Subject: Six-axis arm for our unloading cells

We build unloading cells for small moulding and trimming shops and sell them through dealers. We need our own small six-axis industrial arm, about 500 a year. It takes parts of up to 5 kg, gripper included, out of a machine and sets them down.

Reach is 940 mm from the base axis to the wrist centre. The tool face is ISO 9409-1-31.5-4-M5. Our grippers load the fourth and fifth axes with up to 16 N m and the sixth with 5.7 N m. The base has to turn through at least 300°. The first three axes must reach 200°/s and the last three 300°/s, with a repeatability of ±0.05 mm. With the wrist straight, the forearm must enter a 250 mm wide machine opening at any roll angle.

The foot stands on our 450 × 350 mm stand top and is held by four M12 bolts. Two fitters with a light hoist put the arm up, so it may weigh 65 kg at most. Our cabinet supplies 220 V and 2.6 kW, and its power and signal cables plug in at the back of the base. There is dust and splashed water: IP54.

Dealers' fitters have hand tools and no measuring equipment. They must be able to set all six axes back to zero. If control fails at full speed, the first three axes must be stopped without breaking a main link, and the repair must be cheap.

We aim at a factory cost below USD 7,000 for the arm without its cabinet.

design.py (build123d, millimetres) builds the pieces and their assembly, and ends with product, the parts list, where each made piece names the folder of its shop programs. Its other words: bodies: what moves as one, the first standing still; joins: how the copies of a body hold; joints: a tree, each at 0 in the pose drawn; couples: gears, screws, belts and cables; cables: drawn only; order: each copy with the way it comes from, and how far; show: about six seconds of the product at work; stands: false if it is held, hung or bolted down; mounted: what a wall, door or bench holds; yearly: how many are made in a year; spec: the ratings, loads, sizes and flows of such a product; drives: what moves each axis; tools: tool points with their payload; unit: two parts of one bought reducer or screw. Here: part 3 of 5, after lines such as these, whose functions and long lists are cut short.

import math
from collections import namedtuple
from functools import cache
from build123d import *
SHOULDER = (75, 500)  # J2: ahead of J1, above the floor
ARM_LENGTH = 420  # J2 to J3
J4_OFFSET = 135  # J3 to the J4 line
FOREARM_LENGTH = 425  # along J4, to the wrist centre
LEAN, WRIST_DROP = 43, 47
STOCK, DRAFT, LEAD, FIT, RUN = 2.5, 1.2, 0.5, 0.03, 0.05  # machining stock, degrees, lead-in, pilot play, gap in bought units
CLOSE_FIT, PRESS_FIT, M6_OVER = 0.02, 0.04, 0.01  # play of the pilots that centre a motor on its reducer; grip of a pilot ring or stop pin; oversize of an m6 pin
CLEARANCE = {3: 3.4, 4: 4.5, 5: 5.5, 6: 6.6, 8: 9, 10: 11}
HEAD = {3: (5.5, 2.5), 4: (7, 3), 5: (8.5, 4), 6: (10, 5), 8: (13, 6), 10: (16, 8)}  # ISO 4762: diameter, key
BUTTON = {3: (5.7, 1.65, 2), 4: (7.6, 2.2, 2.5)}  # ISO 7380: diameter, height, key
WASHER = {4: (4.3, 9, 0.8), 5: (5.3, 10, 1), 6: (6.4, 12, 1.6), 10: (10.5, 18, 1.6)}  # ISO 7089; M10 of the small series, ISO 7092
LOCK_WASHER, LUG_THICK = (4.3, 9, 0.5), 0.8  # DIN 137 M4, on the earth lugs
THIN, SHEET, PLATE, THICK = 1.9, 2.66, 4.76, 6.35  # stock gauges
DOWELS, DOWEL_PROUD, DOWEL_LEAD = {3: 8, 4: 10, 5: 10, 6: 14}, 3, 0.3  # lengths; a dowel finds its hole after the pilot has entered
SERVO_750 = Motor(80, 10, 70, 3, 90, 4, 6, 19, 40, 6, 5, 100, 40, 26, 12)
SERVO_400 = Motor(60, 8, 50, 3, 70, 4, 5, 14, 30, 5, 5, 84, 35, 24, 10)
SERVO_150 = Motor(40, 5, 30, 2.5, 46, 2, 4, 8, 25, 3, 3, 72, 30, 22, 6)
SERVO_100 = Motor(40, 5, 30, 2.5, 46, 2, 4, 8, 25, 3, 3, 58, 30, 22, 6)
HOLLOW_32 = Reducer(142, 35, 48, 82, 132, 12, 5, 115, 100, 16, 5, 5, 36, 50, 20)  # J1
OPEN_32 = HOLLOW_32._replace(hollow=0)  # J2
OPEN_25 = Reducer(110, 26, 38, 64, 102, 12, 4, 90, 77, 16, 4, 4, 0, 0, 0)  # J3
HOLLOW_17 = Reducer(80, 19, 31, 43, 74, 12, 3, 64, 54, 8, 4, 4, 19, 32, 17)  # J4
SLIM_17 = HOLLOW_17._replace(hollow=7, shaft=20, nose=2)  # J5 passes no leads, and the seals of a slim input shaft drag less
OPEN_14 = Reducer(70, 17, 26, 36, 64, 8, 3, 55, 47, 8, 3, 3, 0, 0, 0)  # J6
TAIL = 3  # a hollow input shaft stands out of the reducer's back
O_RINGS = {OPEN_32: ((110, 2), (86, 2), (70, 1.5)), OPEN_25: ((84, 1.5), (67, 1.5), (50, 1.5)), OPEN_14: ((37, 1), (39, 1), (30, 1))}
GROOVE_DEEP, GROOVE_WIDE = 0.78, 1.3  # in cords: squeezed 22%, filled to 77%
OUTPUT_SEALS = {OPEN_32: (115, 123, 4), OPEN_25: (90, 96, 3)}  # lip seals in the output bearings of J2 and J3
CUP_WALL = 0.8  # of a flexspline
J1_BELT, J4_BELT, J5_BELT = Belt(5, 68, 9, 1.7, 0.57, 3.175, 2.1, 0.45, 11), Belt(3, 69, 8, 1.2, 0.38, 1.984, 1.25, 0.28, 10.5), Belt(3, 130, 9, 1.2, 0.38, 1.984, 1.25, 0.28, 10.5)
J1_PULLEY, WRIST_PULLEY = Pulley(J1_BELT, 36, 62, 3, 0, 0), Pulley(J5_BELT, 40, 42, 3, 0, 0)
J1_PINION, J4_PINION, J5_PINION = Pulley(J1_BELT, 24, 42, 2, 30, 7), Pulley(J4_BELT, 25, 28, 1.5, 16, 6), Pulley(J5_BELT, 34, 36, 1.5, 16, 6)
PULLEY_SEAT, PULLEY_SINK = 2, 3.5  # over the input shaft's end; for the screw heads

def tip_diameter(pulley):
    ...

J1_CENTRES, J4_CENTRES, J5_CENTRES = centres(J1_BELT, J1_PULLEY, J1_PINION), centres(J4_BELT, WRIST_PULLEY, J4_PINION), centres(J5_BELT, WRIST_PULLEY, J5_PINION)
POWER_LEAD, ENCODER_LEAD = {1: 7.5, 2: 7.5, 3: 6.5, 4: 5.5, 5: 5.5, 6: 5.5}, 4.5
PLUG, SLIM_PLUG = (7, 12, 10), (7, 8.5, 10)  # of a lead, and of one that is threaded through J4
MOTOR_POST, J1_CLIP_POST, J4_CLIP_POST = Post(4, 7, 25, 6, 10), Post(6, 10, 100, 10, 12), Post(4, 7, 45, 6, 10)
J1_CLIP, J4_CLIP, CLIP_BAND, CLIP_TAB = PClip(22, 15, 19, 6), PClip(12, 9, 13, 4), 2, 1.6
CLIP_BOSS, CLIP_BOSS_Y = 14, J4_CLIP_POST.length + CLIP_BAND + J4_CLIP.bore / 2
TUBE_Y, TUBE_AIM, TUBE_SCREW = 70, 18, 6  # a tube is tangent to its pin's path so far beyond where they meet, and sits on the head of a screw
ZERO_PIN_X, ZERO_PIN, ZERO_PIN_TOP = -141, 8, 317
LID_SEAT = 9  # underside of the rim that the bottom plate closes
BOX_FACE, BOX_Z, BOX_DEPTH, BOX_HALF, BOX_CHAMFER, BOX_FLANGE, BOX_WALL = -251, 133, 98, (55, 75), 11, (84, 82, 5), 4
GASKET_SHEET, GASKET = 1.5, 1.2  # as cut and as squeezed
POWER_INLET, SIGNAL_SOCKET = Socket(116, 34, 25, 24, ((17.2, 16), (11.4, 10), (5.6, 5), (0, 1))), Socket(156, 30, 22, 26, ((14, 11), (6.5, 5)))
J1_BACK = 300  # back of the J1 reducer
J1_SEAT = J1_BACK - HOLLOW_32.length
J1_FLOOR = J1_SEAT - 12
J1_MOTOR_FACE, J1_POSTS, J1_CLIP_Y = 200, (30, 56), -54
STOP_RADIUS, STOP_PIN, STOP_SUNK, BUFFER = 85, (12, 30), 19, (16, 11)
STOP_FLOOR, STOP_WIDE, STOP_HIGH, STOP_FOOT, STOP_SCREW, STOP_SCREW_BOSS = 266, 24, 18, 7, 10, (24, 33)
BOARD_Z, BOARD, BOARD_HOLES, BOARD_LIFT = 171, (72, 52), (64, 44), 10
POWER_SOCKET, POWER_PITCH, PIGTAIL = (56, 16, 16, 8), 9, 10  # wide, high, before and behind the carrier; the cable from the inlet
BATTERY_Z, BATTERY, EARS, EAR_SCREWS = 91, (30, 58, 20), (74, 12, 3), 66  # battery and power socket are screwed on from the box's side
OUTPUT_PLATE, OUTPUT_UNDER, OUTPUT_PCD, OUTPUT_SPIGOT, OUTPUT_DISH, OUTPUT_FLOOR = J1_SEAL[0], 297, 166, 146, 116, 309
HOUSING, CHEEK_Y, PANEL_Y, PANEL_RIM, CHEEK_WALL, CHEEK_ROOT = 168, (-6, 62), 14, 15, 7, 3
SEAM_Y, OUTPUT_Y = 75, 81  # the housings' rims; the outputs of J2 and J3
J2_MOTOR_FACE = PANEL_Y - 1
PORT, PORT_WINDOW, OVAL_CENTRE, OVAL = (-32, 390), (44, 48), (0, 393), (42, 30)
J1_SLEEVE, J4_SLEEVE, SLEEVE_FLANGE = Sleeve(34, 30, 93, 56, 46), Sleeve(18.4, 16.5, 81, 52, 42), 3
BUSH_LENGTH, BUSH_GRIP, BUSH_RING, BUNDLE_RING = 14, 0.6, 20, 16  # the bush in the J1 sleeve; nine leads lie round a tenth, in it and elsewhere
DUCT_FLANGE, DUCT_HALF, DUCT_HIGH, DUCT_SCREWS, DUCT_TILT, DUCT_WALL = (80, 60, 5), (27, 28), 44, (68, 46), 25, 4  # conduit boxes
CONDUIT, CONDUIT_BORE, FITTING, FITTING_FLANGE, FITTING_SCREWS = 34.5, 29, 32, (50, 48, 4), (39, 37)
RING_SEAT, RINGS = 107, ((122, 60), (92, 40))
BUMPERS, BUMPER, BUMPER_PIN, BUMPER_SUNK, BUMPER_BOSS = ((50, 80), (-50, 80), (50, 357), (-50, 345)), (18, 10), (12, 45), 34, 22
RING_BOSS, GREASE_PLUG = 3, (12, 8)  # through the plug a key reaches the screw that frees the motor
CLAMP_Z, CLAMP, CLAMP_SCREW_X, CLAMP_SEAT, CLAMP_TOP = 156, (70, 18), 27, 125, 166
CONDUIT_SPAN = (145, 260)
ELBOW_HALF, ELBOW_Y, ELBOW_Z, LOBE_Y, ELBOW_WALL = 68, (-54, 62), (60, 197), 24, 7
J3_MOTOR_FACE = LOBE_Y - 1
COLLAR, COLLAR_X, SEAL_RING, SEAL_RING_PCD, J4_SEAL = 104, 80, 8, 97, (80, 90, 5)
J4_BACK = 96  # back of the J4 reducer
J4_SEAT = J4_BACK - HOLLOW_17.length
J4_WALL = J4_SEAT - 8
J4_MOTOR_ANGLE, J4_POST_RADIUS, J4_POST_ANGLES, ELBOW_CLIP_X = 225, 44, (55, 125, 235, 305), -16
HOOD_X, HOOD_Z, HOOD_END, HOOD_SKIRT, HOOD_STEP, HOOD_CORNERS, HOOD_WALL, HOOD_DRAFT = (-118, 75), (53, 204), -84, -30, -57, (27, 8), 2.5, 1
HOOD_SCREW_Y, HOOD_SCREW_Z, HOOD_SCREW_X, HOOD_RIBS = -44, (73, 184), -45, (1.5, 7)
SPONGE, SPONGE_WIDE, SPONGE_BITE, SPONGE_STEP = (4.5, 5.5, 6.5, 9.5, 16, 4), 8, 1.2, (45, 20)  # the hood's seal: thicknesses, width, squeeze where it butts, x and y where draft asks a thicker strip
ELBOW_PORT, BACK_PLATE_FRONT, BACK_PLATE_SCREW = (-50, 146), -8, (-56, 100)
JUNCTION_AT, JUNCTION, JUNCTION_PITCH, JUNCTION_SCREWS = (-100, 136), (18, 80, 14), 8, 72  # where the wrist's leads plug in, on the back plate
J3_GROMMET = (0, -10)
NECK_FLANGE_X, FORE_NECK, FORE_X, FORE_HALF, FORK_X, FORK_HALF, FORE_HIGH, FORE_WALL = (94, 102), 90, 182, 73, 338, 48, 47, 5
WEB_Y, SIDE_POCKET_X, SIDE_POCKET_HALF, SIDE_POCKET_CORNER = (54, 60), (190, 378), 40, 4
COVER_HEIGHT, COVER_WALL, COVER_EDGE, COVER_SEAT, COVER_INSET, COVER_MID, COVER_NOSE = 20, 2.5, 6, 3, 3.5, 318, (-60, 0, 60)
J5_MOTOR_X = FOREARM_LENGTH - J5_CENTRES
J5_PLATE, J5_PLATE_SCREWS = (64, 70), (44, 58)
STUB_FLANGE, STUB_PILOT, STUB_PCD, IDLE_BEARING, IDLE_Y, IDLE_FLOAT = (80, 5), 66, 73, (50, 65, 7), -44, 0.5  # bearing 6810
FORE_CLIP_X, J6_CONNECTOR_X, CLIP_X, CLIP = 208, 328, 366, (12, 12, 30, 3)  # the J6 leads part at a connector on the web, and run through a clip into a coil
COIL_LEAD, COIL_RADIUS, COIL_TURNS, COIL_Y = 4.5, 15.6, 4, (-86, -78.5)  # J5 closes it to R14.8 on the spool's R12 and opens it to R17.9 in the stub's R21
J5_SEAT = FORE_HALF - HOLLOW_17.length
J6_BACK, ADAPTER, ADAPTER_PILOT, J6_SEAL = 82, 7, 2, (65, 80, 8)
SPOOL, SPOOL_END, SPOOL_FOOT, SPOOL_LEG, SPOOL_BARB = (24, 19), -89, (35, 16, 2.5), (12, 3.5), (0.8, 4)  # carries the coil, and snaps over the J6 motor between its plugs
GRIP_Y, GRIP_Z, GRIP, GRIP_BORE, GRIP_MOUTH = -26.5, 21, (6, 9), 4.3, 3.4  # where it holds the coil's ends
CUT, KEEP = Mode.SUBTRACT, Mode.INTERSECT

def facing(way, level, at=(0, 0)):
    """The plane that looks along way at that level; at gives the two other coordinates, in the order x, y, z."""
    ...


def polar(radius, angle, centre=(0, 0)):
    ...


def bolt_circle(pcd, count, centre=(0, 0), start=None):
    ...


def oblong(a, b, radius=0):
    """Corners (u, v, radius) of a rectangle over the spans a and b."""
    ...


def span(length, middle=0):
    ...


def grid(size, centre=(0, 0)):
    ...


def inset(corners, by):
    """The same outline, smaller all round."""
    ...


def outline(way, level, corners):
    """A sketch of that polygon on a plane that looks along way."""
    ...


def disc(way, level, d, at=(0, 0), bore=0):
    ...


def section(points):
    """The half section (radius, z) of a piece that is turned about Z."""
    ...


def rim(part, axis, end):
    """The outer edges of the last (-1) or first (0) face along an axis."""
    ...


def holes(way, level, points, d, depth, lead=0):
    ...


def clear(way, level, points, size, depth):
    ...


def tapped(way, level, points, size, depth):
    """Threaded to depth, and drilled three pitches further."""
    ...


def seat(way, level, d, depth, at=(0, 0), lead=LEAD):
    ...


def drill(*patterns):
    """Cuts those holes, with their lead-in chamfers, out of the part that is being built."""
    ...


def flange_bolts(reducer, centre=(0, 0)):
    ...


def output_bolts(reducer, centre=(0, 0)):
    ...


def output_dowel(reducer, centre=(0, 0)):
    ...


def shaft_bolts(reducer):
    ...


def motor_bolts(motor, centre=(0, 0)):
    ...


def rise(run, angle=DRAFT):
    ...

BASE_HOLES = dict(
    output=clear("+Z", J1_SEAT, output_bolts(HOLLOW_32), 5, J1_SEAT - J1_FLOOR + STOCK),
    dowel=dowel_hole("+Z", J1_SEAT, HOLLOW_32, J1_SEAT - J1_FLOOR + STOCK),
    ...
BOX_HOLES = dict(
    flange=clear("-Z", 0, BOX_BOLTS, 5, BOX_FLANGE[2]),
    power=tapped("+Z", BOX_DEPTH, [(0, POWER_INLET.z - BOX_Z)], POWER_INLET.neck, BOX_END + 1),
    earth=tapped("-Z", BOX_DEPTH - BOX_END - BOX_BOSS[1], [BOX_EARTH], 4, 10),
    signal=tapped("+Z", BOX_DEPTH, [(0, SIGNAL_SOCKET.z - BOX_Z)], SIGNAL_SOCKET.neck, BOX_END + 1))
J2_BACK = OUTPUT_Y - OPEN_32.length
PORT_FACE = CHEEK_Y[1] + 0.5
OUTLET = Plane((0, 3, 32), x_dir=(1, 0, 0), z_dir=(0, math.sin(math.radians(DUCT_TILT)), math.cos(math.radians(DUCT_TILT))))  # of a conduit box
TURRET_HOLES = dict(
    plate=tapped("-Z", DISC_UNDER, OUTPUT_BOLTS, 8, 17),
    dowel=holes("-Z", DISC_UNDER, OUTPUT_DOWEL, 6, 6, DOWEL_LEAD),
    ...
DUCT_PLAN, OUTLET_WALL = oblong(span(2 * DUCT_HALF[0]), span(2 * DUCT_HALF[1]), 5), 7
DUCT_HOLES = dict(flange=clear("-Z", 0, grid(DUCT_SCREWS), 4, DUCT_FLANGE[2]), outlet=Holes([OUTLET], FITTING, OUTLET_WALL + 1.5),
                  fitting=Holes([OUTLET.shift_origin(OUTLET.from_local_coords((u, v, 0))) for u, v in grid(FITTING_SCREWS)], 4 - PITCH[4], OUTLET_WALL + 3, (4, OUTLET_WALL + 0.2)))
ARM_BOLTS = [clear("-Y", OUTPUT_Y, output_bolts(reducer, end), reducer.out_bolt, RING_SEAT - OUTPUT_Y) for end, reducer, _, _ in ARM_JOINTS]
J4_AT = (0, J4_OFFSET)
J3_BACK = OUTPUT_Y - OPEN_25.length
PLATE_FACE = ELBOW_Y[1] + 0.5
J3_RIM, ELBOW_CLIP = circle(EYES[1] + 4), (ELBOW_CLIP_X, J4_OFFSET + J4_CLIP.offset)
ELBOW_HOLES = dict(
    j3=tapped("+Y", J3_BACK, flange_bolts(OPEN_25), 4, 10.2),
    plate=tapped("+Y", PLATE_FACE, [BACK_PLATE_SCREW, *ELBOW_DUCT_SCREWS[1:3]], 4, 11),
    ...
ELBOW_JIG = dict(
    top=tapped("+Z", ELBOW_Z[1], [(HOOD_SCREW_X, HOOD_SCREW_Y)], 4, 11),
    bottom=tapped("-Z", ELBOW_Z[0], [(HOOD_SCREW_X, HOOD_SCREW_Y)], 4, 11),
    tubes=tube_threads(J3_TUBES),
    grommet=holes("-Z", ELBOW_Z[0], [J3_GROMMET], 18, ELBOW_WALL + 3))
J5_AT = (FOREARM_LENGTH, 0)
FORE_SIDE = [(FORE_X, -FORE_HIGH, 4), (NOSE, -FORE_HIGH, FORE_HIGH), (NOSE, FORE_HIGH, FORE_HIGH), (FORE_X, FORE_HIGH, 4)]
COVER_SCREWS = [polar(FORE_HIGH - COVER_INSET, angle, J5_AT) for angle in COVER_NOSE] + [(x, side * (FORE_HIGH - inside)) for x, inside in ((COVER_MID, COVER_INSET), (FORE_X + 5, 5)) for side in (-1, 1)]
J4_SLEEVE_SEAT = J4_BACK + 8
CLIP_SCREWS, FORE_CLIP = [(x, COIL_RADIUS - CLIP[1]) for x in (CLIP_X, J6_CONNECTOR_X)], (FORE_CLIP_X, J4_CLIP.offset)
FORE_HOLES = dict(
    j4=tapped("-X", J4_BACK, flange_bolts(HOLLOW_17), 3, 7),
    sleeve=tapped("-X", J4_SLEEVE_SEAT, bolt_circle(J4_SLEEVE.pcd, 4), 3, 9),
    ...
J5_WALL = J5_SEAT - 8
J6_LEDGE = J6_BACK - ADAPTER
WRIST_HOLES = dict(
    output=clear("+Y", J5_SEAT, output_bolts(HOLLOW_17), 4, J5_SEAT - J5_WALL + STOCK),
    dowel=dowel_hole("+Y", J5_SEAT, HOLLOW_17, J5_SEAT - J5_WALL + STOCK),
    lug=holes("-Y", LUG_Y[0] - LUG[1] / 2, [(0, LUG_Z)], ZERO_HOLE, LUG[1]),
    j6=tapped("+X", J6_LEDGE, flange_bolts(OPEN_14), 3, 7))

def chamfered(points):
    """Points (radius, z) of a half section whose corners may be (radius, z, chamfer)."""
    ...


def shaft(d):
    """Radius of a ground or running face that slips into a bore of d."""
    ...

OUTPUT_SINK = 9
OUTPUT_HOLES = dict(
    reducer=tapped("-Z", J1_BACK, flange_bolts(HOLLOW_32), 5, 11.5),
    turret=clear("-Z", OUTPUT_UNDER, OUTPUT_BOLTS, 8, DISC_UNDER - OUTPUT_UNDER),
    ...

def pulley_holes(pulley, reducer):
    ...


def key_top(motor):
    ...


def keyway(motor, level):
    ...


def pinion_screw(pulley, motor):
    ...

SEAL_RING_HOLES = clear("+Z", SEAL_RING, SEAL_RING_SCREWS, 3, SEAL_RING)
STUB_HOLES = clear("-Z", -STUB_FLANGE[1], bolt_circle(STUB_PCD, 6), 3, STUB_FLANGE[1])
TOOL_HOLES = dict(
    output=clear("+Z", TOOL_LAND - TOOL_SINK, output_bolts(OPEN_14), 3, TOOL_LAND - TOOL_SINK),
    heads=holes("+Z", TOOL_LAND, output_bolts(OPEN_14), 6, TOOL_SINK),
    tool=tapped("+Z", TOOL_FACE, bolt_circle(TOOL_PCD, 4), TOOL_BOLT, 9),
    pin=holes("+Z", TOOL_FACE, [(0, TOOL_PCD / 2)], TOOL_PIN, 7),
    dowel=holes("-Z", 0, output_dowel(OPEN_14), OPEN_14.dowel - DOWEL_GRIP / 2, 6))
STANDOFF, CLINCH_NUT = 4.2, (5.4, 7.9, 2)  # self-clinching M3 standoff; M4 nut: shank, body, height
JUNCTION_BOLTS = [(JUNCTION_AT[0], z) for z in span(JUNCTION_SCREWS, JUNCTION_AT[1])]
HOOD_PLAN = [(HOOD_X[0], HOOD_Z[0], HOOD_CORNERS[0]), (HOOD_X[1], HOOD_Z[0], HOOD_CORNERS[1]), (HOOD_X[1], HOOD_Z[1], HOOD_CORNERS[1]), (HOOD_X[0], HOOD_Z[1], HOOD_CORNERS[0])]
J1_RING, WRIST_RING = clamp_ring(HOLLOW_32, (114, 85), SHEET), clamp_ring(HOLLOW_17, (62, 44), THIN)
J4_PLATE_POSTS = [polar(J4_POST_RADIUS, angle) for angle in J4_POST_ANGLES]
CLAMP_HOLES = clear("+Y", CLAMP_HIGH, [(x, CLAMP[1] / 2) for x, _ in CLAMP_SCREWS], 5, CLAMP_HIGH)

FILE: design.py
# ================================================================ lead spool: origin at the wrist centre, x along J6
def make_lead_spool():
    half, (wide, thick), (barb, nose) = SERVO_100.side / 2, SPOOL_LEG, SPOOL_BARB
    ledge, top = round(motor_outline(SERVO_100)[0][1], 1), -half - SPOOL_FOOT[2]
    leg = [(-half, half + 0.1), (ledge, half + 0.1), (ledge, half - barb), (ledge + nose, half + barb), (ledge + nose, half + thick), (top, half + thick, 1)]
    with BuildPart() as spool:
        extrude(outline("-Y", -half, oblong(span(SPOOL_FOOT[0]), span(SPOOL_FOOT[1]), 2)), SPOOL_FOOT[2])
        extrude(disc("-Y", -half, SPOOL[0], bore=SPOOL[1]), -half - SPOOL_END)
        chamfer(rim(spool.part, Axis.Y, 0), 1)
        extrude(outline("+X", 0, leg + [(y, -z, *r) for y, z, *r in reversed(leg)]), wide / 2, both=True)
        for side in (-1, 1):
            at = (GRIP_Y, side * GRIP_Z)
            extrude(outline("+X", 0, oblong((GRIP_Y - 4, top + 1), span(GRIP[1], at[1]), 1)), side * GRIP[0])
            extrude(disc("+X", 0, GRIP_BORE, at), side * GRIP[0], mode=CUT)
            extrude(outline("+X", 0, oblong((GRIP_Y - 5, GRIP_Y), span(GRIP_MOUTH, at[1]))), side * GRIP[0], mode=CUT)
    return spool.part


# ================================================================ moulded covers
HOOD_DEPTH, RIB_START = PLATE_FACE - HOOD_END, HOOD_SKIRT - SPONGE_WIDE - 1
HOOD_LEAN = rise(PLATE_FACE - HOOD_SCREW_Y - 4, HOOD_DRAFT)
HOOD_HOLES = [clear("+X", HOOD_X[1] - HOOD_LEAN, [(HOOD_SCREW_Y, z) for z in HOOD_SCREW_Z], 4, 8),
              clear("+Z", HOOD_Z[1] - HOOD_LEAN, [(HOOD_SCREW_X, HOOD_SCREW_Y)], 4, 8), clear("-Z", HOOD_Z[0] + HOOD_LEAN, [(HOOD_SCREW_X, HOOD_SCREW_Y)], 4, 8)]


@cache
def hood_skin():
    with BuildPart() as skin:
        extrude(outline("-Y", PLATE_FACE, HOOD_PLAN), HOOD_DEPTH, taper=HOOD_DRAFT)
        fillet(rim(skin.part, Axis.Y, 0), 5)
    return skin.part


@cache
def hood_room():
    """All that the hood leaves free: its inside, less two bearing ribs at each screw, and the opening for the housing and its collar."""
    slip = rise(-HOOD_SCREW_X - 4, 1)
    with BuildPart() as room:
        extrude(outline("-Y", PLATE_FACE, inset(HOOD_PLAN, HOOD_WALL)), HOOD_DEPTH - HOOD_WALL, taper=HOOD_DRAFT)
        fillet(rim(room.part, Axis.Y, 0), 2.5)
        ribs = [oblong((ELBOW_HALF, HOOD_X[1]), span(HOOD_RIBS[0], middle)) for z in HOOD_SCREW_Z for middle in span(HOOD_RIBS[1], z)]
        ribs += [oblong(span(HOOD_RIBS[0], middle), levels) for middle in span(HOOD_RIBS[1], HOOD_SCREW_X) for levels in ((HOOD_Z[0], ELBOW_Z[0] + slip), (ELBOW_Z[1] - slip, HOOD_Z[1]))]
        for rib in ribs:
            extrude(outline("-Y", RIB_START, inset(rib, rise(RIB_START - ELBOW_Y[0], 0.6))), RIB_START - HOOD_END, taper=-0.6, mode=CUT)
        for step, height in ((HOOD_STEP, HOOD_Z[1] + 10), (-ELBOW_HALF, J4_OFFSET)):
            extrude(outline("+Z", 0, [(step - 2, PLATE_FACE + 5), (step, HOOD_SKIRT, 10), (100, HOOD_SKIRT), (100, PLATE_FACE + 5)]), height)
        extrude(disc("+X", ELBOW_HALF - 3, COLLAR + 4, J4_AT), 12)
    return room.part

def make_elbow_hood():
    with BuildPart() as hood:
        add(hood_skin())
        add(hood_room(), mode=CUT)
        drill(*HOOD_HOLES)
    return hood.part


def hood_lining(thick):
    """A layer of that thickness on the hood's side walls."""
    inner = [(x, z, r if r > HOOD_WALL else 0) for x, z, r in inset(HOOD_PLAN, HOOD_WALL + thick)]
    with BuildPart() as layer:
        extrude(outline("-Y", PLATE_FACE + SPONGE_BITE, inset(HOOD_PLAN, HOOD_WALL - rise(SPONGE_BITE, HOOD_DRAFT))), HOOD_DEPTH - 10, taper=HOOD_DRAFT)
        extrude(outline("-Y", PLATE_FACE + SPONGE_BITE, inner), HOOD_DEPTH - 10, taper=HOOD_DRAFT, mode=CUT)
    return layer.part


def make_hood_seal():
    """A closed loop of sponge strip inside the hood's edge, drawn as cut: along the skirt and round the collar, back along the housing's top and bottom, and round the back plate"""
    rear, skirt, plate = -ELBOW_HALF + SPONGE_BITE, (HOOD_SKIRT - SPONGE_WIDE, HOOD_SKIRT - 0.5), (PLATE_FACE - SPONGE_WIDE, PLATE_FACE + 5)
    butt, across, upper, lower = (rear - SPONGE_WIDE, rear), (skirt[0], plate[1]), (HOOD_Z[1] - 25, HOOD_Z[1]), (HOOD_Z[0], HOOD_Z[0] + 25)
    top = (rear - 1, HOOD_STEP - 2)
    runs = [(SPONGE[0], (butt[0], HOOD_X[1]), skirt, HOOD_Z), (SPONGE[0], (HOOD_X[0], rear), plate, HOOD_Z), (SPONGE[1], top, across, upper), (SPONGE[2], top, (SPONGE_STEP[1], plate[1]), upper),
            (SPONGE[1], (butt[0], -SPONGE_STEP[0]), skirt, HOOD_Z), (SPONGE[1], (SPONGE_STEP[0], ELBOW_HALF - 4), skirt, HOOD_Z),
            (SPONGE[3], butt, across, lower), (SPONGE[4], butt, plate, upper), (SPONGE[4], butt, plate, lower)]
    with BuildPart() as seal:
        for thick, x, y, z in runs:
            with BuildPart():
                extrude(outline("+Z", z[0], oblong(x, y)), z[1] - z[0])
                add(hood_lining(thick), mode=KEEP)
        extrude(disc("+X", ELBOW_HALF - SPONGE_WIDE, COLLAR + SPONGE_WIDE, J4_AT), 2 * SPONGE_WIDE, mode=CUT)
        with BuildPart():
            extrude(disc("+X", ELBOW_HALF - SPONGE_WIDE, COLLAR + 14, J4_AT, COLLAR - SPONGE_BITE), 2 * SPONGE_WIDE)
            split(bisect_by=facing("-Y", skirt[1]))
            add(hood_lining(SPONGE[5]), mode=KEEP)
    return seal.part


def cover_notches(grow):
    """Outlines of the scallops in the cover's edge that take the screw heads."""
    half = 3.6 + grow
    found = [[(*polar(v, angle + 90, polar(u, angle, at)), r) for u, v, r in oblong((-half, 20), span(2 * half), half)] for angle, at in zip(COVER_NOSE, COVER_SCREWS)]
    for x, y in COVER_SCREWS[len(COVER_NOSE):]:
        found.append(oblong((x - (20 if x < COVER_MID else half), x + half), sorted((y - math.copysign(half, y), y + math.copysign(20, y))), half))
    return found


@cache
def cover_skin():
    with BuildPart() as skin:
        extrude(outline("+Z", 0, FORE_SIDE[1:3] + [(FORE_X, FORE_HIGH, COVER_EDGE + 1), (FORE_X, -FORE_HIGH, COVER_EDGE + 1)]), COVER_HEIGHT, taper=2)
        fillet(rim(skin.part, Axis.Z, -1), COVER_EDGE)
        for notch in cover_notches(0):
            extrude(outline("+Z", COVER_SEAT, notch), COVER_HEIGHT, taper=-1, mode=CUT)
    return skin.part


@cache
def cover_room():
    with BuildPart() as room:
        extrude(outline("+Z", 0, inset(FORE_SIDE[1:3] + [(FORE_X, FORE_HIGH, COVER_EDGE + 1), (FORE_X, -FORE_HIGH, COVER_EDGE + 1)], COVER_WALL)), COVER_HEIGHT - COVER_WALL, taper=2)
        fillet(rim(room.part, Axis.Z, -1), COVER_EDGE - COVER_WALL)
        for notch in cover_notches(2):
            extrude(outline("+Z", 0, notch), COVER_HEIGHT, taper=-1, mode=CUT)
        extrude([disc("+Z", 0, CLEARANCE[3], point).face() for point in COVER_SCREWS], COVER_SEAT)
    return room.part


def make_side_cover():
    with BuildPart() as cover:
        add(cover_skin())
        add(cover_room(), mode=CUT)
    return cover.part


# ================================================================ bought: servo motors, flange face on z = 0, shaft toward +z, plugs on +y
def motor_outline(motor):
    """The square case, relieved at the corners for the flange screws."""
    s, relief = motor.side / 2, HEAD[motor.bolt][0] / 2 + 0.5
    c = motor.pcd / 2 / math.sqrt(2) - relief
    corner = [(complex(s, c), s / 15), (complex(c, c), relief), (complex(c, s), s / 15)]
    return [((p * 1j**k).real, (p * 1j**k).imag, r) for k in range(4) for p, r in corner]


def motor_plug(motor, encoder):
    """x, and span in z, of the plug for power and brake, or for the encoder."""
    start = -motor.stator - (motor.brake + motor.encoder - 3 if encoder else -2)
    return (1 if encoder else -1) * 0.14 * motor.side, (start, start + (motor.encoder - 8 if encoder else 0.35 * motor.side))


def plug_block(motor, encoder):
    x, levels = motor_plug(motor, encoder)
    return outline("+Y", motor.side / 2, oblong(span(0.22 * motor.side, x), levels, 1.5))


def motor_bore(motor):
    """Radius of the air gap, and width of the two bearings."""
    return 0.27 * motor.side, motor.side / 8


@cache
def make_stator(motor):
    with BuildPart() as stator:
        extrude(outline("-Z", 0, oblong(span(motor.side), span(motor.side), motor.side / 11)), motor.flange)
        extrude(disc("+Z", 0, motor.pilot - CLOSE_FIT), motor.step)
        extrude(outline("-Z", -motor.flange, motor_outline(motor)), motor.stator - motor.flange)
        extrude(plug_block(motor, False), motor.plug)
        extrude(disc("-Z", -motor.flange, 2 * motor_bore(motor)[0]), motor.stator - motor.flange - 2, mode=CUT)
        drill(holes("+Z", motor.step, [(0, 0)], motor.shaft + 2 * RUN, motor.stator + motor.step), clear("+Z", 0, motor_bolts(motor), motor.bolt, motor.flange))
    return stator.part


@cache
def make_motor_bearing(motor):
    with BuildPart() as bearing:
        extrude(disc("+Z", 0, 2 * motor_bore(motor)[0], bore=motor.shaft + RUN), motor_bore(motor)[1])
    return bearing.part


@cache
def make_brake(motor):
    with BuildPart() as brake:
        extrude(outline("-Z", -motor.stator, motor_outline(motor)), motor.brake)
        chamfer(rim(brake.part, Axis.Z, -1), 0.4)
        drill(holes("+Z", -motor.stator, [(0, 0)], 0.72 * motor.side, 7), holes("+Z", -motor.stator, [(0, 0)], motor.shaft + 1, motor.brake))
    return brake.part


@cache
def make_encoder(motor):
    level = -motor.stator - motor.brake
    with BuildPart() as encoder:
        extrude(outline("-Z", level, motor_outline(motor)), motor.encoder)
        chamfer([*rim(encoder.part, Axis.Z, 0), *rim(encoder.part, Axis.Z, -1)], 0.4)
        extrude(plug_block(motor, True), motor.plug)
        drill(holes("+Z", level, [(0, 0)], 0.66 * motor.side, motor.encoder - 8))
    return encoder.part


@cache
def make_rotor(motor):
    """Shaft with its key, magnets, brake disc and code disc."""
    r, (gap, width), code = (motor.shaft - 0.01) / 2, motor_bore(motor), -motor.stator - motor.brake - 8
    drums = [(gap - 0.5, -motor.flange - width - RUN, -motor.stator + 2 + width + RUN), (0.34 * motor.side, -motor.stator - 1, -motor.stator - 6), (0.28 * motor.side, code, code - 1.5)]
    with BuildPart() as rotor:
        revolve(section(chamfered([(0, motor.reach), (r, motor.reach, LEAD), *[p for radius, a, b in drums for p in ((r, a), (radius, a), (radius, b), (r, b))][:-1], (0, code - 1.5)])), Axis.Z)
        extrude(outline("+X", 0, oblong(span(motor.key - 0.02), (0.36 * motor.reach, motor.reach - 2), motor.key / 2 - 0.02)), key_top(motor))
        drill(tapped("+Z", motor.reach, [(0, 0)], motor.tap, 11))
    return rotor.part


# ================================================================ bought: strain wave reducers, back on z = 0, output toward +z
def reducer_back(reducer):
    """Thickness of the flexspline's flange, with the cover of a hollow unit."""
    return 7 if reducer.hollow else 3


def race(reducer, gap):
    """The vee of the crossed rollers, from the back to the front."""
    r, z = shaft(reducer.out) + gap, (reducer_back(reducer) + reducer.ring) / 2
    return [(r, z - 2 - gap), (r + 2 + gap, z), (r, z + 2 + gap)]


def input_bearing(reducer):
    return min(reducer.shaft + 14, reducer.spline - 2), 5


def o_ring_groove(way, level, size):
    bore, cord = size
    return disc(way, level, bore + cord + GROOVE_WIDE * cord, bore=bore + cord - GROOVE_WIDE * cord), GROOVE_DEEP * cord


@cache
def make_flexspline(reducer):
    r, back, end = reducer.spline / 2, reducer_back(reducer), reducer.length - (8 if reducer.hollow else 4)
    cover = [(r - CUP_WALL, back), (input_bearing(reducer)[0] / 2, back), (input_bearing(reducer)[0] / 2, 2), (reducer.shaft / 2 + RUN, 2), (reducer.shaft / 2 + RUN, 0)]
    with BuildPart() as spline:
        revolve(section(chamfered([(shaft(reducer.d), 0, LEAD), (shaft(reducer.d), back), (r, back), (r, end), (r - CUP_WALL, end), *(cover if reducer.hollow else [(r - CUP_WALL, 0)])])), Axis.Z)
        drill(clear("+Z", back, flange_bolts(reducer), reducer.bolt, back))
        if not reducer.hollow:
            extrude(*o_ring_groove("+Z", 0, O_RINGS[reducer][0]), mode=CUT)
    return spline.part


@cache
def make_output_bearing(reducer):
    """Outer ring of the crossed-roller bearing."""
    r, back = shaft(reducer.out) + RUN, reducer_back(reducer)
    with BuildPart() as ring:
        revolve(section(chamfered([(r, back), *race(reducer, RUN), (r, reducer.ring), (shaft(reducer.d), reducer.ring, 0.2), (shaft(reducer.d), back)])), Axis.Z)
        drill(clear("+Z", reducer.ring, flange_bolts(reducer), reducer.bolt, reducer.ring - back))
        if reducer in OUTPUT_SEALS:
            drill(seat("+Z", reducer.ring, *OUTPUT_SEALS[reducer][1:], lead=0))
    return ring.part


def output_threads(reducer):
    return tapped("+Z", reducer.length, output_bolts(reducer), reducer.out_bolt, 11)


@cache
def make_circular_spline(reducer):
    """With the inner ring and rollers of the output bearing."""
    r, start, end = reducer.spline / 2 + 0.3, reducer_back(reducer) + 1, reducer.length
    cover = [(reducer.shaft / 2 + RUN, end), (reducer.shaft / 2 + RUN, end - 2), (input_bearing(reducer)[0] / 2, end - 2), (input_bearing(reducer)[0] / 2, end - 7), (r, end - 7)]
    with BuildPart() as spline:
        revolve(section(chamfered([(r, start), (shaft(reducer.out), start), *race(reducer, 0), (shaft(reducer.out), end, LEAD), *(cover if reducer.hollow else [(r, end)])])), Axis.Z)
        drill(output_threads(reducer), holes("+Z", end, output_dowel(reducer), reducer.dowel, DOWELS[reducer.dowel] - DOWEL_PROUD))
        if not reducer.hollow:
            extrude(*o_ring_groove("-Z", end, O_RINGS[reducer][1]), mode=CUT)
    return spline.part


@cache
def make_input_bearing(reducer):
    with BuildPart() as bearing:
        extrude(disc("+Z", 0, input_bearing(reducer)[0], bore=reducer.shaft + RUN), input_bearing(reducer)[1])
    return bearing.part


def input_threads(reducer):
    return [tapped(way, level, shaft_bolts(reducer), 3, 9.5) for way, level in (("+Z", reducer.length + reducer.nose), ("-Z", -TAIL))]


@cache
def make_hollow_generator(reducer):
    r, cam, back, end = shaft(reducer.shaft), reducer.spline / 2 - 0.85, reducer_back(reducer) + RUN, reducer.length - 7 - RUN
    with BuildPart() as generator:
        revolve(section(chamfered([(reducer.hollow / 2, -TAIL), (r, -TAIL, 0.3), (r, back), (r + 2, back), (r + 2, end - 12), (cam, end - 12), (cam, end - 2), (r + 2, end - 2), (r + 2, end), (r, end),
                                   (r, reducer.length + reducer.nose, 0.3), (reducer.hollow / 2, reducer.length + reducer.nose)])), Axis.Z)
        drill(*input_threads(reducer))
    return generator.part


@cache
def make_keyed_generator(reducer, motor, tip):
    """Its Oldham hub, which takes up 0.05 of offset, sits on the end of the motor's shaft at z = tip; hub and cam are drawn as one"""
    hub, cam, start, end = motor.shaft / 2 + motor.key + 2, reducer.spline / 2 - 0.85, tip - 0.72 * motor.reach, reducer.length - 4
    with BuildPart() as generator:
        revolve(section(chamfered([(0, start), (hub, start, LEAD), (hub, end - 11), (cam, end - 11), (cam, end), (0, end)])), Axis.Z)
        drill(seat("-Z", start, motor.shaft, tip - start), clear("+Z", end, [(0, 0)], motor.tap, end - tip), holes("+Z", end, [(0, 0)], HEAD[motor.tap][0] + 2, end - tip - 3))
        extrude(keyway(motor, start), tip - start, mode=CUT)
    return generator.part


# ================================================================ bought: small parts
def make_belt(belt, wheel, pinion, distance):
    """The belt's back, as it lies on both pulleys; its teeth are left out."""
    def loop(grow):
        a, b = tip_diameter(wheel) / 2 + grow, tip_diameter(pinion) / 2 + grow
        angle = math.degrees(math.acos((a - b) / distance))
        with BuildSketch() as sketch:
            with BuildLine():
                ThreePointArc(polar(a, angle), (-a, 0), polar(a, -angle))
                ThreePointArc(polar(b, -angle, (distance, 0)), (distance + b, 0), polar(b, angle, (distance, 0)))
                for side in (angle, -angle):
                    Line(polar(a, side), polar(b, side, (distance, 0)))
            make_face()
        return sketch.sketch

    with BuildPart() as band:
        extrude(loop(belt.back), belt.width / 2, both=True)
        extrude(loop(0.01), belt.width / 2, both=True, mode=CUT)
    return band.part


def hexagon(way, level, flats):
    return outline(way, level, bolt_circle(flats / math.cos(math.pi / 6), 6))


@cache
def make_screw(name):
    standard, size = name.split()
    d, length = map(int, size[1:].split("x"))
    tip = [(0, -length), (d / 2, -length, 0.12 * d), (d / 2, 0)]
    with BuildPart() as screw:
        if standard == "ISO4762":
            top, key = d, HEAD[d][1]
            revolve(section(chamfered([*tip, (HEAD[d][0] / 2, 0), (HEAD[d][0] / 2, top, d / 10), (0, top)])), Axis.Z)
        elif standard == "ISO7380":
            head, top, key = BUTTON[d]
            revolve(section([*chamfered([*tip, (head / 2, 0)]), (head / 2, 0.15 * top), (0.36 * head, top, 0.25 * head), (0, top)]), Axis.Z)
        else:
            top, key = 0, d / 2
            revolve(section(chamfered([*tip, (0, 0)])), Axis.Z)
        extrude(hexagon("-Z", top, key), 0.55 * (top or d), mode=CUT)
    return screw.part


@cache
def make_ring(bore, outside, height):
    with BuildPart() as ring:
        extrude(disc("+Z", 0, outside, bore=bore), height)
    return ring.part


@cache
def make_dowel(d, length):
    with BuildPart() as dowel:
        revolve(section(chamfered([(0, 0), (d / 2, 0, d / 10), (d / 2, length, d / 10), (0, length)])), Axis.Z)
    return dowel.part


@cache
def make_o_ring(bore, cord):
    with BuildPart() as ring:
        Torus((bore + cord) / 2, cord / 2)
    return ring.part


def make_lip_seal(bore, outside, width):
    """Its rubber skin is 0.25 over the seat's diameter, and its lip 0.4 under the shaft's."""
    r, out = bore / 2, (outside + 0.25) / 2
    with BuildPart() as seal:
        revolve(section([(out, 0), (out, width), (r + 0.6, width), (r - 0.2, 0.4 * width), (r + 0.5, 0.15 * width), (r + 1.5, 0.15 * width), (r + 1.8, width - 1.2), (out - 1.2, width - 1.2), (out - 1.2, 0)]), Axis.Z)
    return seal.part


def make_idle_ring(inner):
    bore, outside, width = IDLE_BEARING
    r = bore / 2 + 2.5 + (0 if inner else RUN)
    edge = bore / 2 if inner else shaft(outside)
    with BuildPart() as ring:
        revolve(section(chamfered([(edge, 0, 0.3), (r, 0), (r, width / 2 - 1), (r - 1, width / 2), (r, width / 2 + 1), (r, width), (edge, width, 0.3)])), Axis.Z)
    return ring.part


@cache
def make_post(post):
    with BuildPart() as spacer:
        extrude(hexagon("+Z", 0, post.flats), post.length)
        extrude(disc("-Z", 0, post.size), post.stud)
        drill(holes("+Z", post.length, [(0, 0)], post.size, post.tapped))
    return spacer.part


def clip_loop(clip):
    """Middle (y, z) of a P-clip's loop."""
    return -clip.offset, clip.bore / 2 + CLIP_BAND


@cache
def make_p_clip(clip):
    """Its tab lies on z = 0, and the leads run along x; band and rubber are drawn as one"""
    (y, r), tab = clip_loop(clip), clip.screw + 1
    with BuildPart() as band:
        extrude(outline("+X", 0, [(tab, 0), (tab, CLIP_TAB), (y + r, CLIP_TAB, 1), (y + r, 2 * r, r), (y - r, 2 * r, r), (y - r, 0, r)]), clip.wide / 2, both=True)
        drill(holes("+X", clip.wide / 2, [(y, r)], clip.bore, clip.wide), clear("+Z", CLIP_TAB, [(0, 0)], clip.screw, CLIP_TAB))
    return band.part


def in_bundle(ring):
    """Where each lead lies (x, y) in the bundle that rises through J1."""
    return dict(zip(("E2", "P3", "E3", "P4", "E4", "P5", "E5", "P6", "E6"), bolt_circle(ring, 9, start=0))) | {"P2": (0, 0)}


def lead_size(name):
    return ENCODER_LEAD if name[0] == "E" else POWER_LEAD[int(name[1])]


def make_bush():
    """Pushed into the J1 sleeve from below, it makes the leads turn with the turret; it is slit to each way, which isn't drawn"""
    r, flange = (J1_SLEEVE.bore + BUSH_GRIP) / 2, J1_SLEEVE.d / 2
    with BuildPart() as bush:
        revolve(section(chamfered([(0, -2), (flange, -2, LEAD), (flange, 0), (r, 0), (r, BUSH_LENGTH, 1), (0, BUSH_LENGTH)])), Axis.Z)
        drill(*(holes("+Z", BUSH_LENGTH, [at], lead_size(name), BUSH_LENGTH + 2) for name, at in in_bundle(BUSH_RING).items()))
    return bush.part


def make_clinch_nut():
    shank, body, height = CLINCH_NUT
    with BuildPart() as nut:
        revolve(section([(2, -0.9), (shank / 2, -0.9), (shank / 2, 0), (body / 2, 0), (body / 2, height), (2, height)]), Axis.Z)
    return nut.part


def make_buffer():
    return make_ring(STOP_PIN[0] - 0.3, *BUFFER)


def make_bumper():
    return make_ring(BUMPER_PIN[0] - 0.3, *BUMPER)


def make_grease_plug():
    d, length = GREASE_PLUG
    with BuildPart() as plug:
        revolve(section(chamfered([(0, -length), (d / 2, -length, 1), (d / 2, 0), (0, 0)])), Axis.Z)
        extrude(hexagon("-Z", 0, d / 2), length / 2, mode=CUT)
    return plug.part


SOCKET_TAIL = 14


def make_socket(socket):
    """Circular bulkhead socket with its coupling ring; the panel's face is z = 0."""
    r, ring = socket.neck / 2, socket.ring / 2
    with BuildPart() as body:
        revolve(section(chamfered([(0, -SOCKET_TAIL), (r, -SOCKET_TAIL, 1), (r, 8), (ring, 8, 1.5), (ring, socket.reach, 1.5), (r - 1, socket.reach), (r - 1, socket.reach - 10), (0, socket.reach - 10)])), Axis.Z)
        extrude(hexagon("+Z", 0, socket.neck + 4), 3)
        extrude(outline("-Z", socket.reach, oblong(span(3), (r - 3, r))), 10)
        drill(holes("+Z", socket.reach - 10, [at for ring in socket.poles for at in bolt_circle(*ring)], 1.6, 4))
    return body.part


def plugs(way, level, points, size=PLUG, across=False):
    return [outline(way, level, oblong(*(span(side, middle) for side, middle in zip(size[1::-1] if across else size, point)), 1)).face() for point in points]


POWER_WAYS = [POWER_PITCH * (k - 2.5) for k in range(6)]
JUNCTION_WAYS = [JUNCTION_PITCH * (k - 3.5) for k in range(8)]


def make_power_socket():
    """Panel connector with the pigtail's plug in front and a latched plug for each motor's lead behind; the carrier's back is z = 0."""
    wide, high, front, back = POWER_SOCKET
    with BuildPart() as body:
        extrude(outline("+Z", -back, oblong(span(wide), span(high), 1.5)), back + SHEET + front)
        extrude(outline("+Z", SHEET, oblong(span(EARS[0]), span(high + 3), 2)), EARS[2])
        extrude(plugs("-Z", -back, [(u, 0) for u in POWER_WAYS]), PLUG[2])
        drill(clear("+Z", SHEET + EARS[2], [(u, 0) for u in span(EAR_SCREWS)], 3, EARS[2]))
    return body.part


def make_junction():
    """Joins four latched plugs from the base to four from the wrist."""
    with BuildPart() as body:
        extrude(outline("+Z", 0, oblong(span(JUNCTION[0]), span(JUNCTION[1]), 2)), JUNCTION[2])
        for size, row in ((SLIM_PLUG, JUNCTION_WAYS[:4]), (PLUG, JUNCTION_WAYS[4:])):
            extrude(plugs("+Z", JUNCTION[2], [(0, v) for v in row], size, across=True), size[2])
        drill(holes("-Z", 0, [(0, v) for v in span(JUNCTION_SCREWS)], 3, 8))
    return body.part


COIL_WAYS = [(0, -y - WEB_Y[1]) for y in COIL_Y]


def clip_block():
    length, wide, high, foot = CLIP
    with BuildPart() as block:
        extrude(outline("+Z", 0, oblong(span(length), span(wide), 1)), high)
        extrude(outline("+Z", 0, oblong(span(length), (-1.5 * wide, 0), 2)), foot)
        drill(clear("+Z", foot, [(0, -wide)], 3, foot))
    return block.part


def make_lead_clip():
    """Grips the two J6 leads, which run along x; it is slit to them, which isn't drawn"""
    with BuildPart() as clip:
        add(clip_block())
        drill(holes("+X", CLIP[0] / 2, COIL_WAYS, COIL_LEAD, CLIP[0]))
    return clip.part


def make_j6_connector():
    """Joins the two latched plugs of the J6 leads to those of their coil."""
    with BuildPart() as body:
        add(clip_block())
        extrude(plugs("+X", 0, COIL_WAYS, SLIM_PLUG, across=True), CLIP[0] / 2 + SLIM_PLUG[2], both=True)
    return body.part


FITTING_REACH, FITTING_BORE = 26, 26


def make_fitting():
    with BuildPart() as fitting:
        extrude(outline("+Z", 0, oblong(span(FITTING_FLANGE[0]), span(FITTING_FLANGE[1]), 5)), FITTING_FLANGE[2])
        revolve(section(chamfered([(0, -OUTLET_WALL), (FITTING / 2 - 0.2, -OUTLET_WALL, 1), (FITTING / 2 - 0.2, 0), (20, 0), (20, FITTING_REACH, 1.5), (0, FITTING_REACH)])), Axis.Z)
        drill(holes("+Z", FITTING_REACH, [(0, 0)], CONDUIT, 14), holes("-Z", -OUTLET_WALL, [(0, 0)], FITTING_BORE, FITTING_REACH, 1), clear("+Z", FITTING_FLANGE[2], grid(FITTING_SCREWS), 4, FITTING_FLANGE[2]))
    return fitting.part


def make_conduit():
    """The run of corrugated conduit that lies fast on the upper arm; its two free bends are among the cables"""
    ribs = [(CONDUIT / 2 - deep, z + step) for z in range(*CONDUIT_SPAN, 5) for deep, step in ((1.8, 0), (1.8, 2), (0, 2.4), (0, 4.6))]
    with BuildPart() as conduit:
        revolve(section([(CONDUIT_BORE / 2, CONDUIT_SPAN[0]), *ribs, (CONDUIT / 2 - 1.8, CONDUIT_SPAN[1]), (CONDUIT_BORE / 2, CONDUIT_SPAN[1])]), Axis.Z)
    return conduit.part


def make_grommet(size, lip, length, ways):
    """A plug with a flange on z = 0, a barb behind the wall and a way (x, y, diameter) for each lead; it is slit to each way, which isn't drawn"""
    plug = oblong(span(size[0]), span(size[1]), size[1] / 2)
    with BuildPart() as grommet:
        extrude(outline("+Z", 0, inset(plug, -lip)), 2)
        fillet(rim(grommet.part, Axis.Z, -1), 1)
        extrude(outline("-Z", 0, inset(plug, -0.1)), length)
        extrude(outline("-Z", -length, inset(plug, -0.8)), 2, taper=30)
        drill(*(holes("+Z", 2, [(x, y)], d, length + 4) for x, y, d in ways))
    return grommet.part


def make_battery():
    with BuildPart() as pack:
        extrude(outline("+Z", 0, oblong(span(BATTERY[0]), span(BATTERY[1]), 3)), BATTERY[2] / 2 + 2)
        for x in (-7.5, 7.5):
            extrude(disc("+Y", 4 - BATTERY[1] / 2, 14.5, (x, BATTERY[2] - 7.25)), BATTERY[1] - 8)
        extrude(outline("+Z", 0, oblong(span(EARS[1]), span(EARS[0]), 2)), EARS[2])
        drill(clear("+Z", EARS[2], [(0, y) for y in span(EAR_SCREWS)], 3, EARS[2]))
    return pack.part


def make_earth_lug():
    with BuildPart() as lug:
        extrude(outline("+Z", 0, oblong((-4.5, 16), span(9), 4.5)), LUG_THICK)
        extrude(disc("+X", 8, 4.4, (0, 2.2)), 8)
        drill(holes("+Z", LUG_THICK, [(0, 0)], 4.3, LUG_THICK))
    return lug.part


# ================================================================ where the links and drives stand
FLOOR = Location()
ARM = Pos(SHOULDER[0], 0, SHOULDER[1]) * Rot(0, -LEAN, 0)
ELBOW = ARM * Pos(0, 0, ARM_LENGTH)
FORE = ELBOW * Pos(0, 0, J4_OFFSET)
WRIST = FORE * Pos(FOREARM_LENGTH, 0, 0) * Rot(0, WRIST_DROP, 0)


def place(frame, way, level, at=(0, 0), turn=0):
    return frame * facing(way, level, at).location * Rot(0, 0, turn)


def on(frame, pattern, lift=0):
    """A place at the mouth of each hole, that far above it."""
    return [frame * plane.offset(lift).location for plane in pattern.mouths]


def under(frame, pattern, drop):
    """A place that far down each hole, looking the other way."""
    return [spot * Rot(180, 0, 0) for spot in on(frame, pattern, -drop)]


def point(frame, *at):
    return [round(v, 3) for v in (frame * Pos(*at)).position]


def heading(frame, *way):
    return [round(v, 6) for v in ((frame * Pos(*way)).position - frame.position).normalized()]


J1_UNIT = place(FLOOR, "-Z", J1_BACK)
J2_UNIT, J2_OUT = place(FLOOR, "+Y", J2_BACK, SHOULDER), place(ARM, "+Y", J2_BACK)
J3_UNIT = place(ELBOW, "+Y", J3_BACK)
J4_UNIT = place(FORE, "-X", J4_BACK)
J5_UNIT, J5_OUT = place(FORE, "-Y", FORE_HALF, J5_AT), place(WRIST, "-Y", FORE_HALF)
J6_UNIT, J6_INPUT = place(WRIST, "+X", J6_BACK), place(WRIST, "+X", J6_BACK, turn=90)
J3_INPUT = J3_UNIT * Rot(0, 0, 180)
J4_MOTOR_FACE = J4_WALL - MOTOR_POST.length - PLATE
J1_PLATE_AT, J4_PLATE_AT, J5_PLATE_AT = place(FLOOR, "+Z", J1_MOTOR_FACE, (-J1_CENTRES, 0)), place(ELBOW, "+X", J4_MOTOR_FACE, J4_AT, J4_MOTOR_ANGLE), place(FORE, "+Y", WEB_Y[1], (J5_MOTOR_X, 0))
J1_MOTOR, J2_MOTOR, J3_MOTOR = J1_PLATE_AT, place(FLOOR, "+Y", J2_MOTOR_FACE, SHOULDER), place(ELBOW, "+Y", J3_MOTOR_FACE, turn=180)
J4_MOTOR, J5_MOTOR, J6_MOTOR = J4_PLATE_AT * Pos(J4_CENTRES, 0, 0) * Rot(0, 0, 90), J5_PLATE_AT * Rot(0, 0, 90), place(WRIST, "+X", J6_LEDGE, turn=90)
J2_TIP, J3_TIP, J6_TIP = SERVO_750.reach - J2_BACK + J2_MOTOR_FACE, SERVO_400.reach - J3_BACK + J3_MOTOR_FACE, SERVO_100.reach - ADAPTER
J1_WHEEL, J4_WHEEL, J5_WHEEL = J1_UNIT * Pos(0, 0, HOLLOW_32.length + HOLLOW_32.nose), J4_UNIT * Pos(0, 0, HOLLOW_17.length + HOLLOW_17.nose), J5_UNIT * Pos(0, 0, -TAIL) * Rot(180, 0, 0)
TEETH_END = WRIST_PULLEY.flange - PULLEY_SEAT + J5_BELT.face
J1_TEETH = J1_SEAT - HOLLOW_32.nose - (J1_PULLEY.flange - PULLEY_SEAT) - J1_BELT.face
J4_TEETH, J5_TEETH = J4_SEAT - HOLLOW_17.nose - TEETH_END, FORE_HALF + TAIL + TEETH_END
J1_DRIVER, J4_DRIVER = J1_MOTOR * Pos(0, 0, J1_TEETH - J1_MOTOR_FACE), J4_MOTOR * Pos(0, 0, J4_TEETH - J4_MOTOR_FACE)
J5_DRIVER = J5_MOTOR * Pos(0, 0, J5_TEETH - WEB_Y[1]) * Rot(180, 0, 0)
TOOL = J6_UNIT * Pos(0, 0, OPEN_14.length)
LID = place(FLOOR, "+Z", LID_SEAT - SHEET)
CARRIER = Plane((BOX_FACE, 0, 0), x_dir=(0, -1, 0), z_dir=(-1, 0, 0)).location
BOARD_PLACE = place(CARRIER, "+Z", BOARD_LIFT, (0, BOARD_Z))
BOX = Plane((BOX_FACE - GASKET, 0, BOX_Z), x_dir=(0, -1, 0), z_dir=(-1, 0, 0)).location
SOCKETS = [BOX * Pos(0, socket.z - BOX_Z, BOX_DEPTH) for socket in (POWER_INLET, SIGNAL_SOCKET)]
EARTHS = [*on(FLOOR, BASE_HOLES["earth"]), on(BOX, BOX_HOLES["earth"])[0] * Rot(0, 0, -90)]
POWER_AT, STOP_AT = place(CARRIER, "+Z", 0, (0, POWER_INLET.z)), place(FLOOR, "+Z", STOP_FLOOR, turn=180)
DUCTS = [place(FLOOR, "+Y", PORT_FACE, PORT, 180), place(ELBOW, "+Y", PLATE_FACE + THIN, ELBOW_PORT)]
BACK_PLATE_AT = place(ELBOW, "-Y", PLATE_FACE + THIN)
JUNCTION_PLACE = place(BACK_PLATE_AT, "+Z", THIN, JUNCTION_AT)
CLIP_AT, J6_CONNECTOR_AT = (place(FORE, "-Y", -WEB_Y[1], (x, COIL_RADIUS)) for x in (CLIP_X, J6_CONNECTOR_X))
J1_POST_AT, J4_POSTS_AT = place(J1_PLATE_AT, "-Z", 0, (0, J1_CLIP_Y), 180), [place(ELBOW, "-Y", CLIP_BOSS_Y, ELBOW_CLIP), place(FORE, "-Y", CLIP_BOSS_Y, FORE_CLIP)]

J1_CLIP_AT, J4_CLIPS_AT = J1_POST_AT * Pos(0, 0, J1_CLIP_POST.length), [spot * Pos(0, 0, J4_CLIP_POST.length) for spot in J4_POSTS_AT]
BUSH_Z = OUTPUT_FLOOR - J1_SLEEVE.length
J2_TUBES_AT, J3_TUBES_AT = on(FLOOR, TURRET_HOLES["tubes"], WASHER[TUBE_SCREW][2]), on(ELBOW, ELBOW_JIG["tubes"], WASHER[TUBE_SCREW][2])
OUTLETS = [spot * OUTLET.location for spot in DUCTS]
CLAMP_AT = ARM * Pos(0, CLAMP_SEAT, CLAMP_Z - CLAMP[1] / 2)
COLLAR_AT = place(ELBOW, "+X", COLLAR_X, J4_AT)
STUB_AT = place(FORE, "+Y", STUB_FLANGE[1] - FORE_HALF, J5_AT)
J4_SLEEVE_AT = place(FORE, "+X", J4_SLEEVE_SEAT - SLEEVE_FLANGE)
COVERS = [place(FORE, "+Y", FORE_HALF), place(FORE, "-Y", -FORE_HALF)]
OVAL_AT, GROMMET_AT = place(FLOOR, "-Y", PANEL_Y, OVAL_CENTRE), place(ELBOW, "-Z", ELBOW_Z[0], J3_GROMMET)


def motor_screws(frame, motor):
    return [place(frame, "-Z", -motor.flange, at) for at in motor_bolts(motor)]


def flange_screws(frame, reducer):
    return [place(frame, "+Z", reducer.ring, at) for at in flange_bolts(reducer)]


def output_pin(frame, reducer):
    """The dowel that stands in a link and enters its reducer's output."""
    return [place(frame, "-Z", reducer.length + DOWELS[reducer.dowel] - DOWEL_PROUD, at) for at in output_dowel(reducer)]


def motor_bearings(frame, motor):
    return [frame * Pos(0, 0, z) for z in (-motor.flange - motor_bore(motor)[1], 2 - motor.stator)]


def input_bearings(frame, reducer):
    return [frame * Pos(0, 0, z) for z in (2, reducer.length - 7)]


def o_ring(frame, reducer, which):
    """The ring at a reducer's back (0) or output (1), in the reducer's frame, or at its motor (2), in the motor's."""
    bore, cord = O_RINGS[reducer][which]
    middle = GROOVE_DEEP * cord / 2
    return frame * Pos(0, 0, reducer.length - middle if which == 1 else middle) * make_o_ring(bore, cord)


J4_PLATE_SEATS = [place(J4_PLATE_AT, "-Z", 0, at) for at in J4_PLATE_POSTS]
J5_PLATE_SEATS = [place(J5_PLATE_AT, "+Z", PLATE, at) for at in grid(J5_PLATE_SCREWS)]
lifted = lambda places, by: [spot * Pos(0, 0, by) for spot in places]

# Standard fasteners, set by set: size, the body that carries them, their places. Screws are set with thread locker, which isn't drawn
FASTENERS = {
    "zero pin": ("Dowel 8x32", "base", [Pos(ZERO_PIN_X, 0, ZERO_PIN_TOP - 32)]),
    "stop washers": ("Washer M10", "base", on(FLOOR, BASE_HOLES["stop"], STOP_FOOT)),
    "stop block": ("Screw M10x30", "base", on(FLOOR, BASE_HOLES["stop"], STOP_FOOT + WASHER[STOP_SCREW][2])),
    "J2 tube washers": ("Washer M6", "turret", on(FLOOR, TURRET_HOLES["tubes"])),
    "J2 tubes": ("Screw M6x12", "turret", J2_TUBES_AT),
    "J3 tube washers": ("Washer M6", "elbow", on(ELBOW, ELBOW_JIG["tubes"])),
    "J3 tubes": ("Screw M6x12", "elbow", J3_TUBES_AT),
    "plate dowel": ("Dowel 6x14", "turret", on(FLOOR, OUTPUT_HOLES["dowel"], DOWEL_PROUD - DOWELS[6])),
    "J1 dowel": ("Dowel 5x10", "base", output_pin(J1_UNIT, HOLLOW_32)),
    "J2 dowel": ("Dowel 5x10", "upper arm", output_pin(J2_OUT, OPEN_32)),
    "J3 dowel": ("Dowel 4x10", "upper arm", output_pin(J3_UNIT, OPEN_25)),
    "J4 dowel": ("Dowel 4x10", "elbow", output_pin(J4_UNIT, HOLLOW_17)),
    "J5 dowel": ("Dowel 4x10", "wrist", output_pin(J5_OUT, HOLLOW_17)),
    "J6 dowel": ("Dowel 3x8", "flange", output_pin(J6_UNIT, OPEN_14)),
    "J1 sleeve": ("Screw M3x8", "turret", on(FLOOR, OUTPUT_HOLES["sleeve"], SLEEVE_FLANGE)),
    "output plate": ("Screw M8x30", "turret", on(FLOOR, OUTPUT_HOLES["turret"], -OUTPUT_SINK)),
    "J1 flange": ("Screw M5x45", "turret", flange_screws(J1_UNIT, HOLLOW_32)),
    "J1 pulley": ("Screw M3x16", "J1 input", on(J1_WHEEL, pulley_holes(J1_PULLEY, HOLLOW_32))),
    "J1 output": ("Screw M5x25", "base", under(FLOOR, BASE_HOLES["output"], J1_SEAT - J1_FLOOR + J1_RING.gauge)),
    "J1 motor": ("Screw M6x16", "base", motor_screws(J1_MOTOR, SERVO_750)),
    "J1 pinion": ("Set screw M4x5", "J1 rotor", on(J1_DRIVER, pinion_screw(J1_PINION, SERVO_750), -0.5)),
    "J1 washers": ("Washer M6", "base", on(FLOOR, BASE_HOLES["posts"], THICK)),
    "J1 plate": ("Screw M6x20", "base", on(FLOOR, BASE_HOLES["posts"], THICK + WASHER[6][2])),
    "J2 flange": ("Screw M5x45", "turret", flange_screws(J2_UNIT, OPEN_32)),
    "J2 motor": ("Screw M6x20", "turret", motor_screws(J2_MOTOR, SERVO_750)),
    "J2 hub": ("Screw M5x12", "J2 rotor", [J2_UNIT * Pos(0, 0, J2_TIP + 3)]),
    "J2 output": ("Screw M5x40", "upper arm", under(ARM, ARM_BOLTS[0], RING_SEAT + PLATE - OUTPUT_Y)),
    "J3 flange": ("Screw M4x35", "elbow", flange_screws(J3_UNIT, OPEN_25)),
    "J3 motor": ("Screw M5x20", "elbow", motor_screws(J3_MOTOR, SERVO_400)),
    "J3 hub": ("Screw M5x12", "J3 rotor", [J3_UNIT * Pos(0, 0, J3_TIP + 3)]),
    "J3 output": ("Screw M4x40", "upper arm", under(ARM, ARM_BOLTS[1], RING_SEAT + PLATE - OUTPUT_Y)),
    "seal ring": ("Screw M3x14", "elbow", on(COLLAR_AT, SEAL_RING_HOLES)),
    "J4 sleeve": ("Screw M3x8", "forearm", on(FORE, FORE_HOLES["sleeve"], SLEEVE_FLANGE)),
    "J4 flange": ("Screw M3x25", "forearm", flange_screws(J4_UNIT, HOLLOW_17)),
    "J4 pulley": ("Screw M3x16", "J4 input", on(J4_WHEEL, pulley_holes(WRIST_PULLEY, HOLLOW_17))),
    "J4 output": ("Screw M4x20", "elbow", under(ELBOW, ELBOW_HOLES["output"], J4_SEAT - J4_WALL + WRIST_RING.gauge)),
    "J4 motor": ("Screw M4x10", "elbow", motor_screws(J4_MOTOR, SERVO_150)),
    "J4 pinion": ("Set screw M3x4", "J4 rotor", on(J4_DRIVER, pinion_screw(J4_PINION, SERVO_150))),
    "J4 washers": ("Washer M4", "elbow", J4_PLATE_SEATS),
    "J4 plate": ("Screw M4x12", "elbow", lifted(J4_PLATE_SEATS, WASHER[4][2])),
    "J5 flange": ("Screw M3x25", "forearm", on(FORE, FORE_HOLES["j5"], HOLLOW_17.ring)),
    "J5 output": ("Screw M4x20", "wrist", under(WRIST, WRIST_HOLES["output"], J5_SEAT - J5_WALL + WRIST_RING.gauge)),
    "J5 pulley": ("Screw M3x16", "J5 input", on(J5_WHEEL, pulley_holes(WRIST_PULLEY, SLIM_17))),
    "stub": ("Screw M3x12", "forearm", on(STUB_AT, STUB_HOLES)),
    "J5 motor": ("Screw M4x10", "forearm", motor_screws(J5_MOTOR, SERVO_150)),
    "J5 pinion": ("Set screw M3x4", "J5 rotor", on(J5_DRIVER, pinion_screw(J5_PINION, SERVO_150))),
    "J5 washers": ("Washer M4", "forearm", J5_PLATE_SEATS),
    "J5 plate": ("Screw M4x12", "forearm", lifted(J5_PLATE_SEATS, WASHER[4][2])),
    "J6 motor": ("Screw M4x10", "wrist", motor_screws(J6_MOTOR, SERVO_100)),
    "J6 hub": ("Screw M3x12", "J6 rotor", [J6_UNIT * Pos(0, 0, J6_TIP + 3)]),
    "J6 flange": ("Screw M3x30", "wrist", flange_screws(J6_UNIT, OPEN_14)),
    "J6 output": ("Screw M3x20", "flange", on(TOOL, TOOL_HOLES["output"])),
    "left cover": ("Button screw M3x10", "forearm", on(FORE, FORE_HOLES["left"], COVER_SEAT)),
    "right cover": ("Button screw M3x10", "forearm", on(FORE, FORE_HOLES["right"], COVER_SEAT)),
    "top plate": ("Button screw M3x8", "forearm", on(FORE, FORE_HOLES["top"], SHEET)),
    "under plate": ("Button screw M3x8", "forearm", on(FORE, FORE_HOLES["bottom"], SHEET)),
    "hood front": ("Button screw M4x12", "elbow", on(ELBOW, HOOD_HOLES[0])),
    "hood top": ("Button screw M4x12", "elbow", on(ELBOW, HOOD_HOLES[1])),
    "hood bottom": ("Button screw M4x12", "elbow", on(ELBOW, HOOD_HOLES[2])),
    "back plate": ("Button screw M4x10", "elbow", on(ELBOW, ELBOW_HOLES["plate"], THIN)[:1]),
    "junction": ("Button screw M3x8", "elbow", [place(BACK_PLATE_AT, "-Z", 0, at) for at in JUNCTION_BOLTS]),
    "lead clip": ("Button screw M3x10", "forearm", on(FORE, FORE_HOLES["clip"], CLIP[3])),
    "J1 clip": ("Screw M6x12", "base", lifted([J1_CLIP_AT], CLIP_TAB)),
    "elbow clip": ("Button screw M4x10", "elbow", lifted(J4_CLIPS_AT[:1], CLIP_TAB)),
    "forearm clip": ("Button screw M4x10", "forearm", lifted(J4_CLIPS_AT[1:], CLIP_TAB)),
    "upper fitting": ("Screw M4x10", "elbow", on(DUCTS[1], DUCT_HOLES["fitting"], FITTING_FLANGE[2])),
    "lower fitting": ("Screw M4x10", "turret", on(DUCTS[0], DUCT_HOLES["fitting"], FITTING_FLANGE[2])),
    "upper box": ("Screw M4x12", "elbow", under(DUCTS[1], DUCT_HOLES["flange"], DUCT_FLANGE[2])),
    "lower box": ("Screw M4x12", "turret", under(DUCTS[0], DUCT_HOLES["flange"], DUCT_FLANGE[2])),
    "clamp": ("Screw M5x50", "upper arm", on(CLAMP_AT, CLAMP_HOLES)),
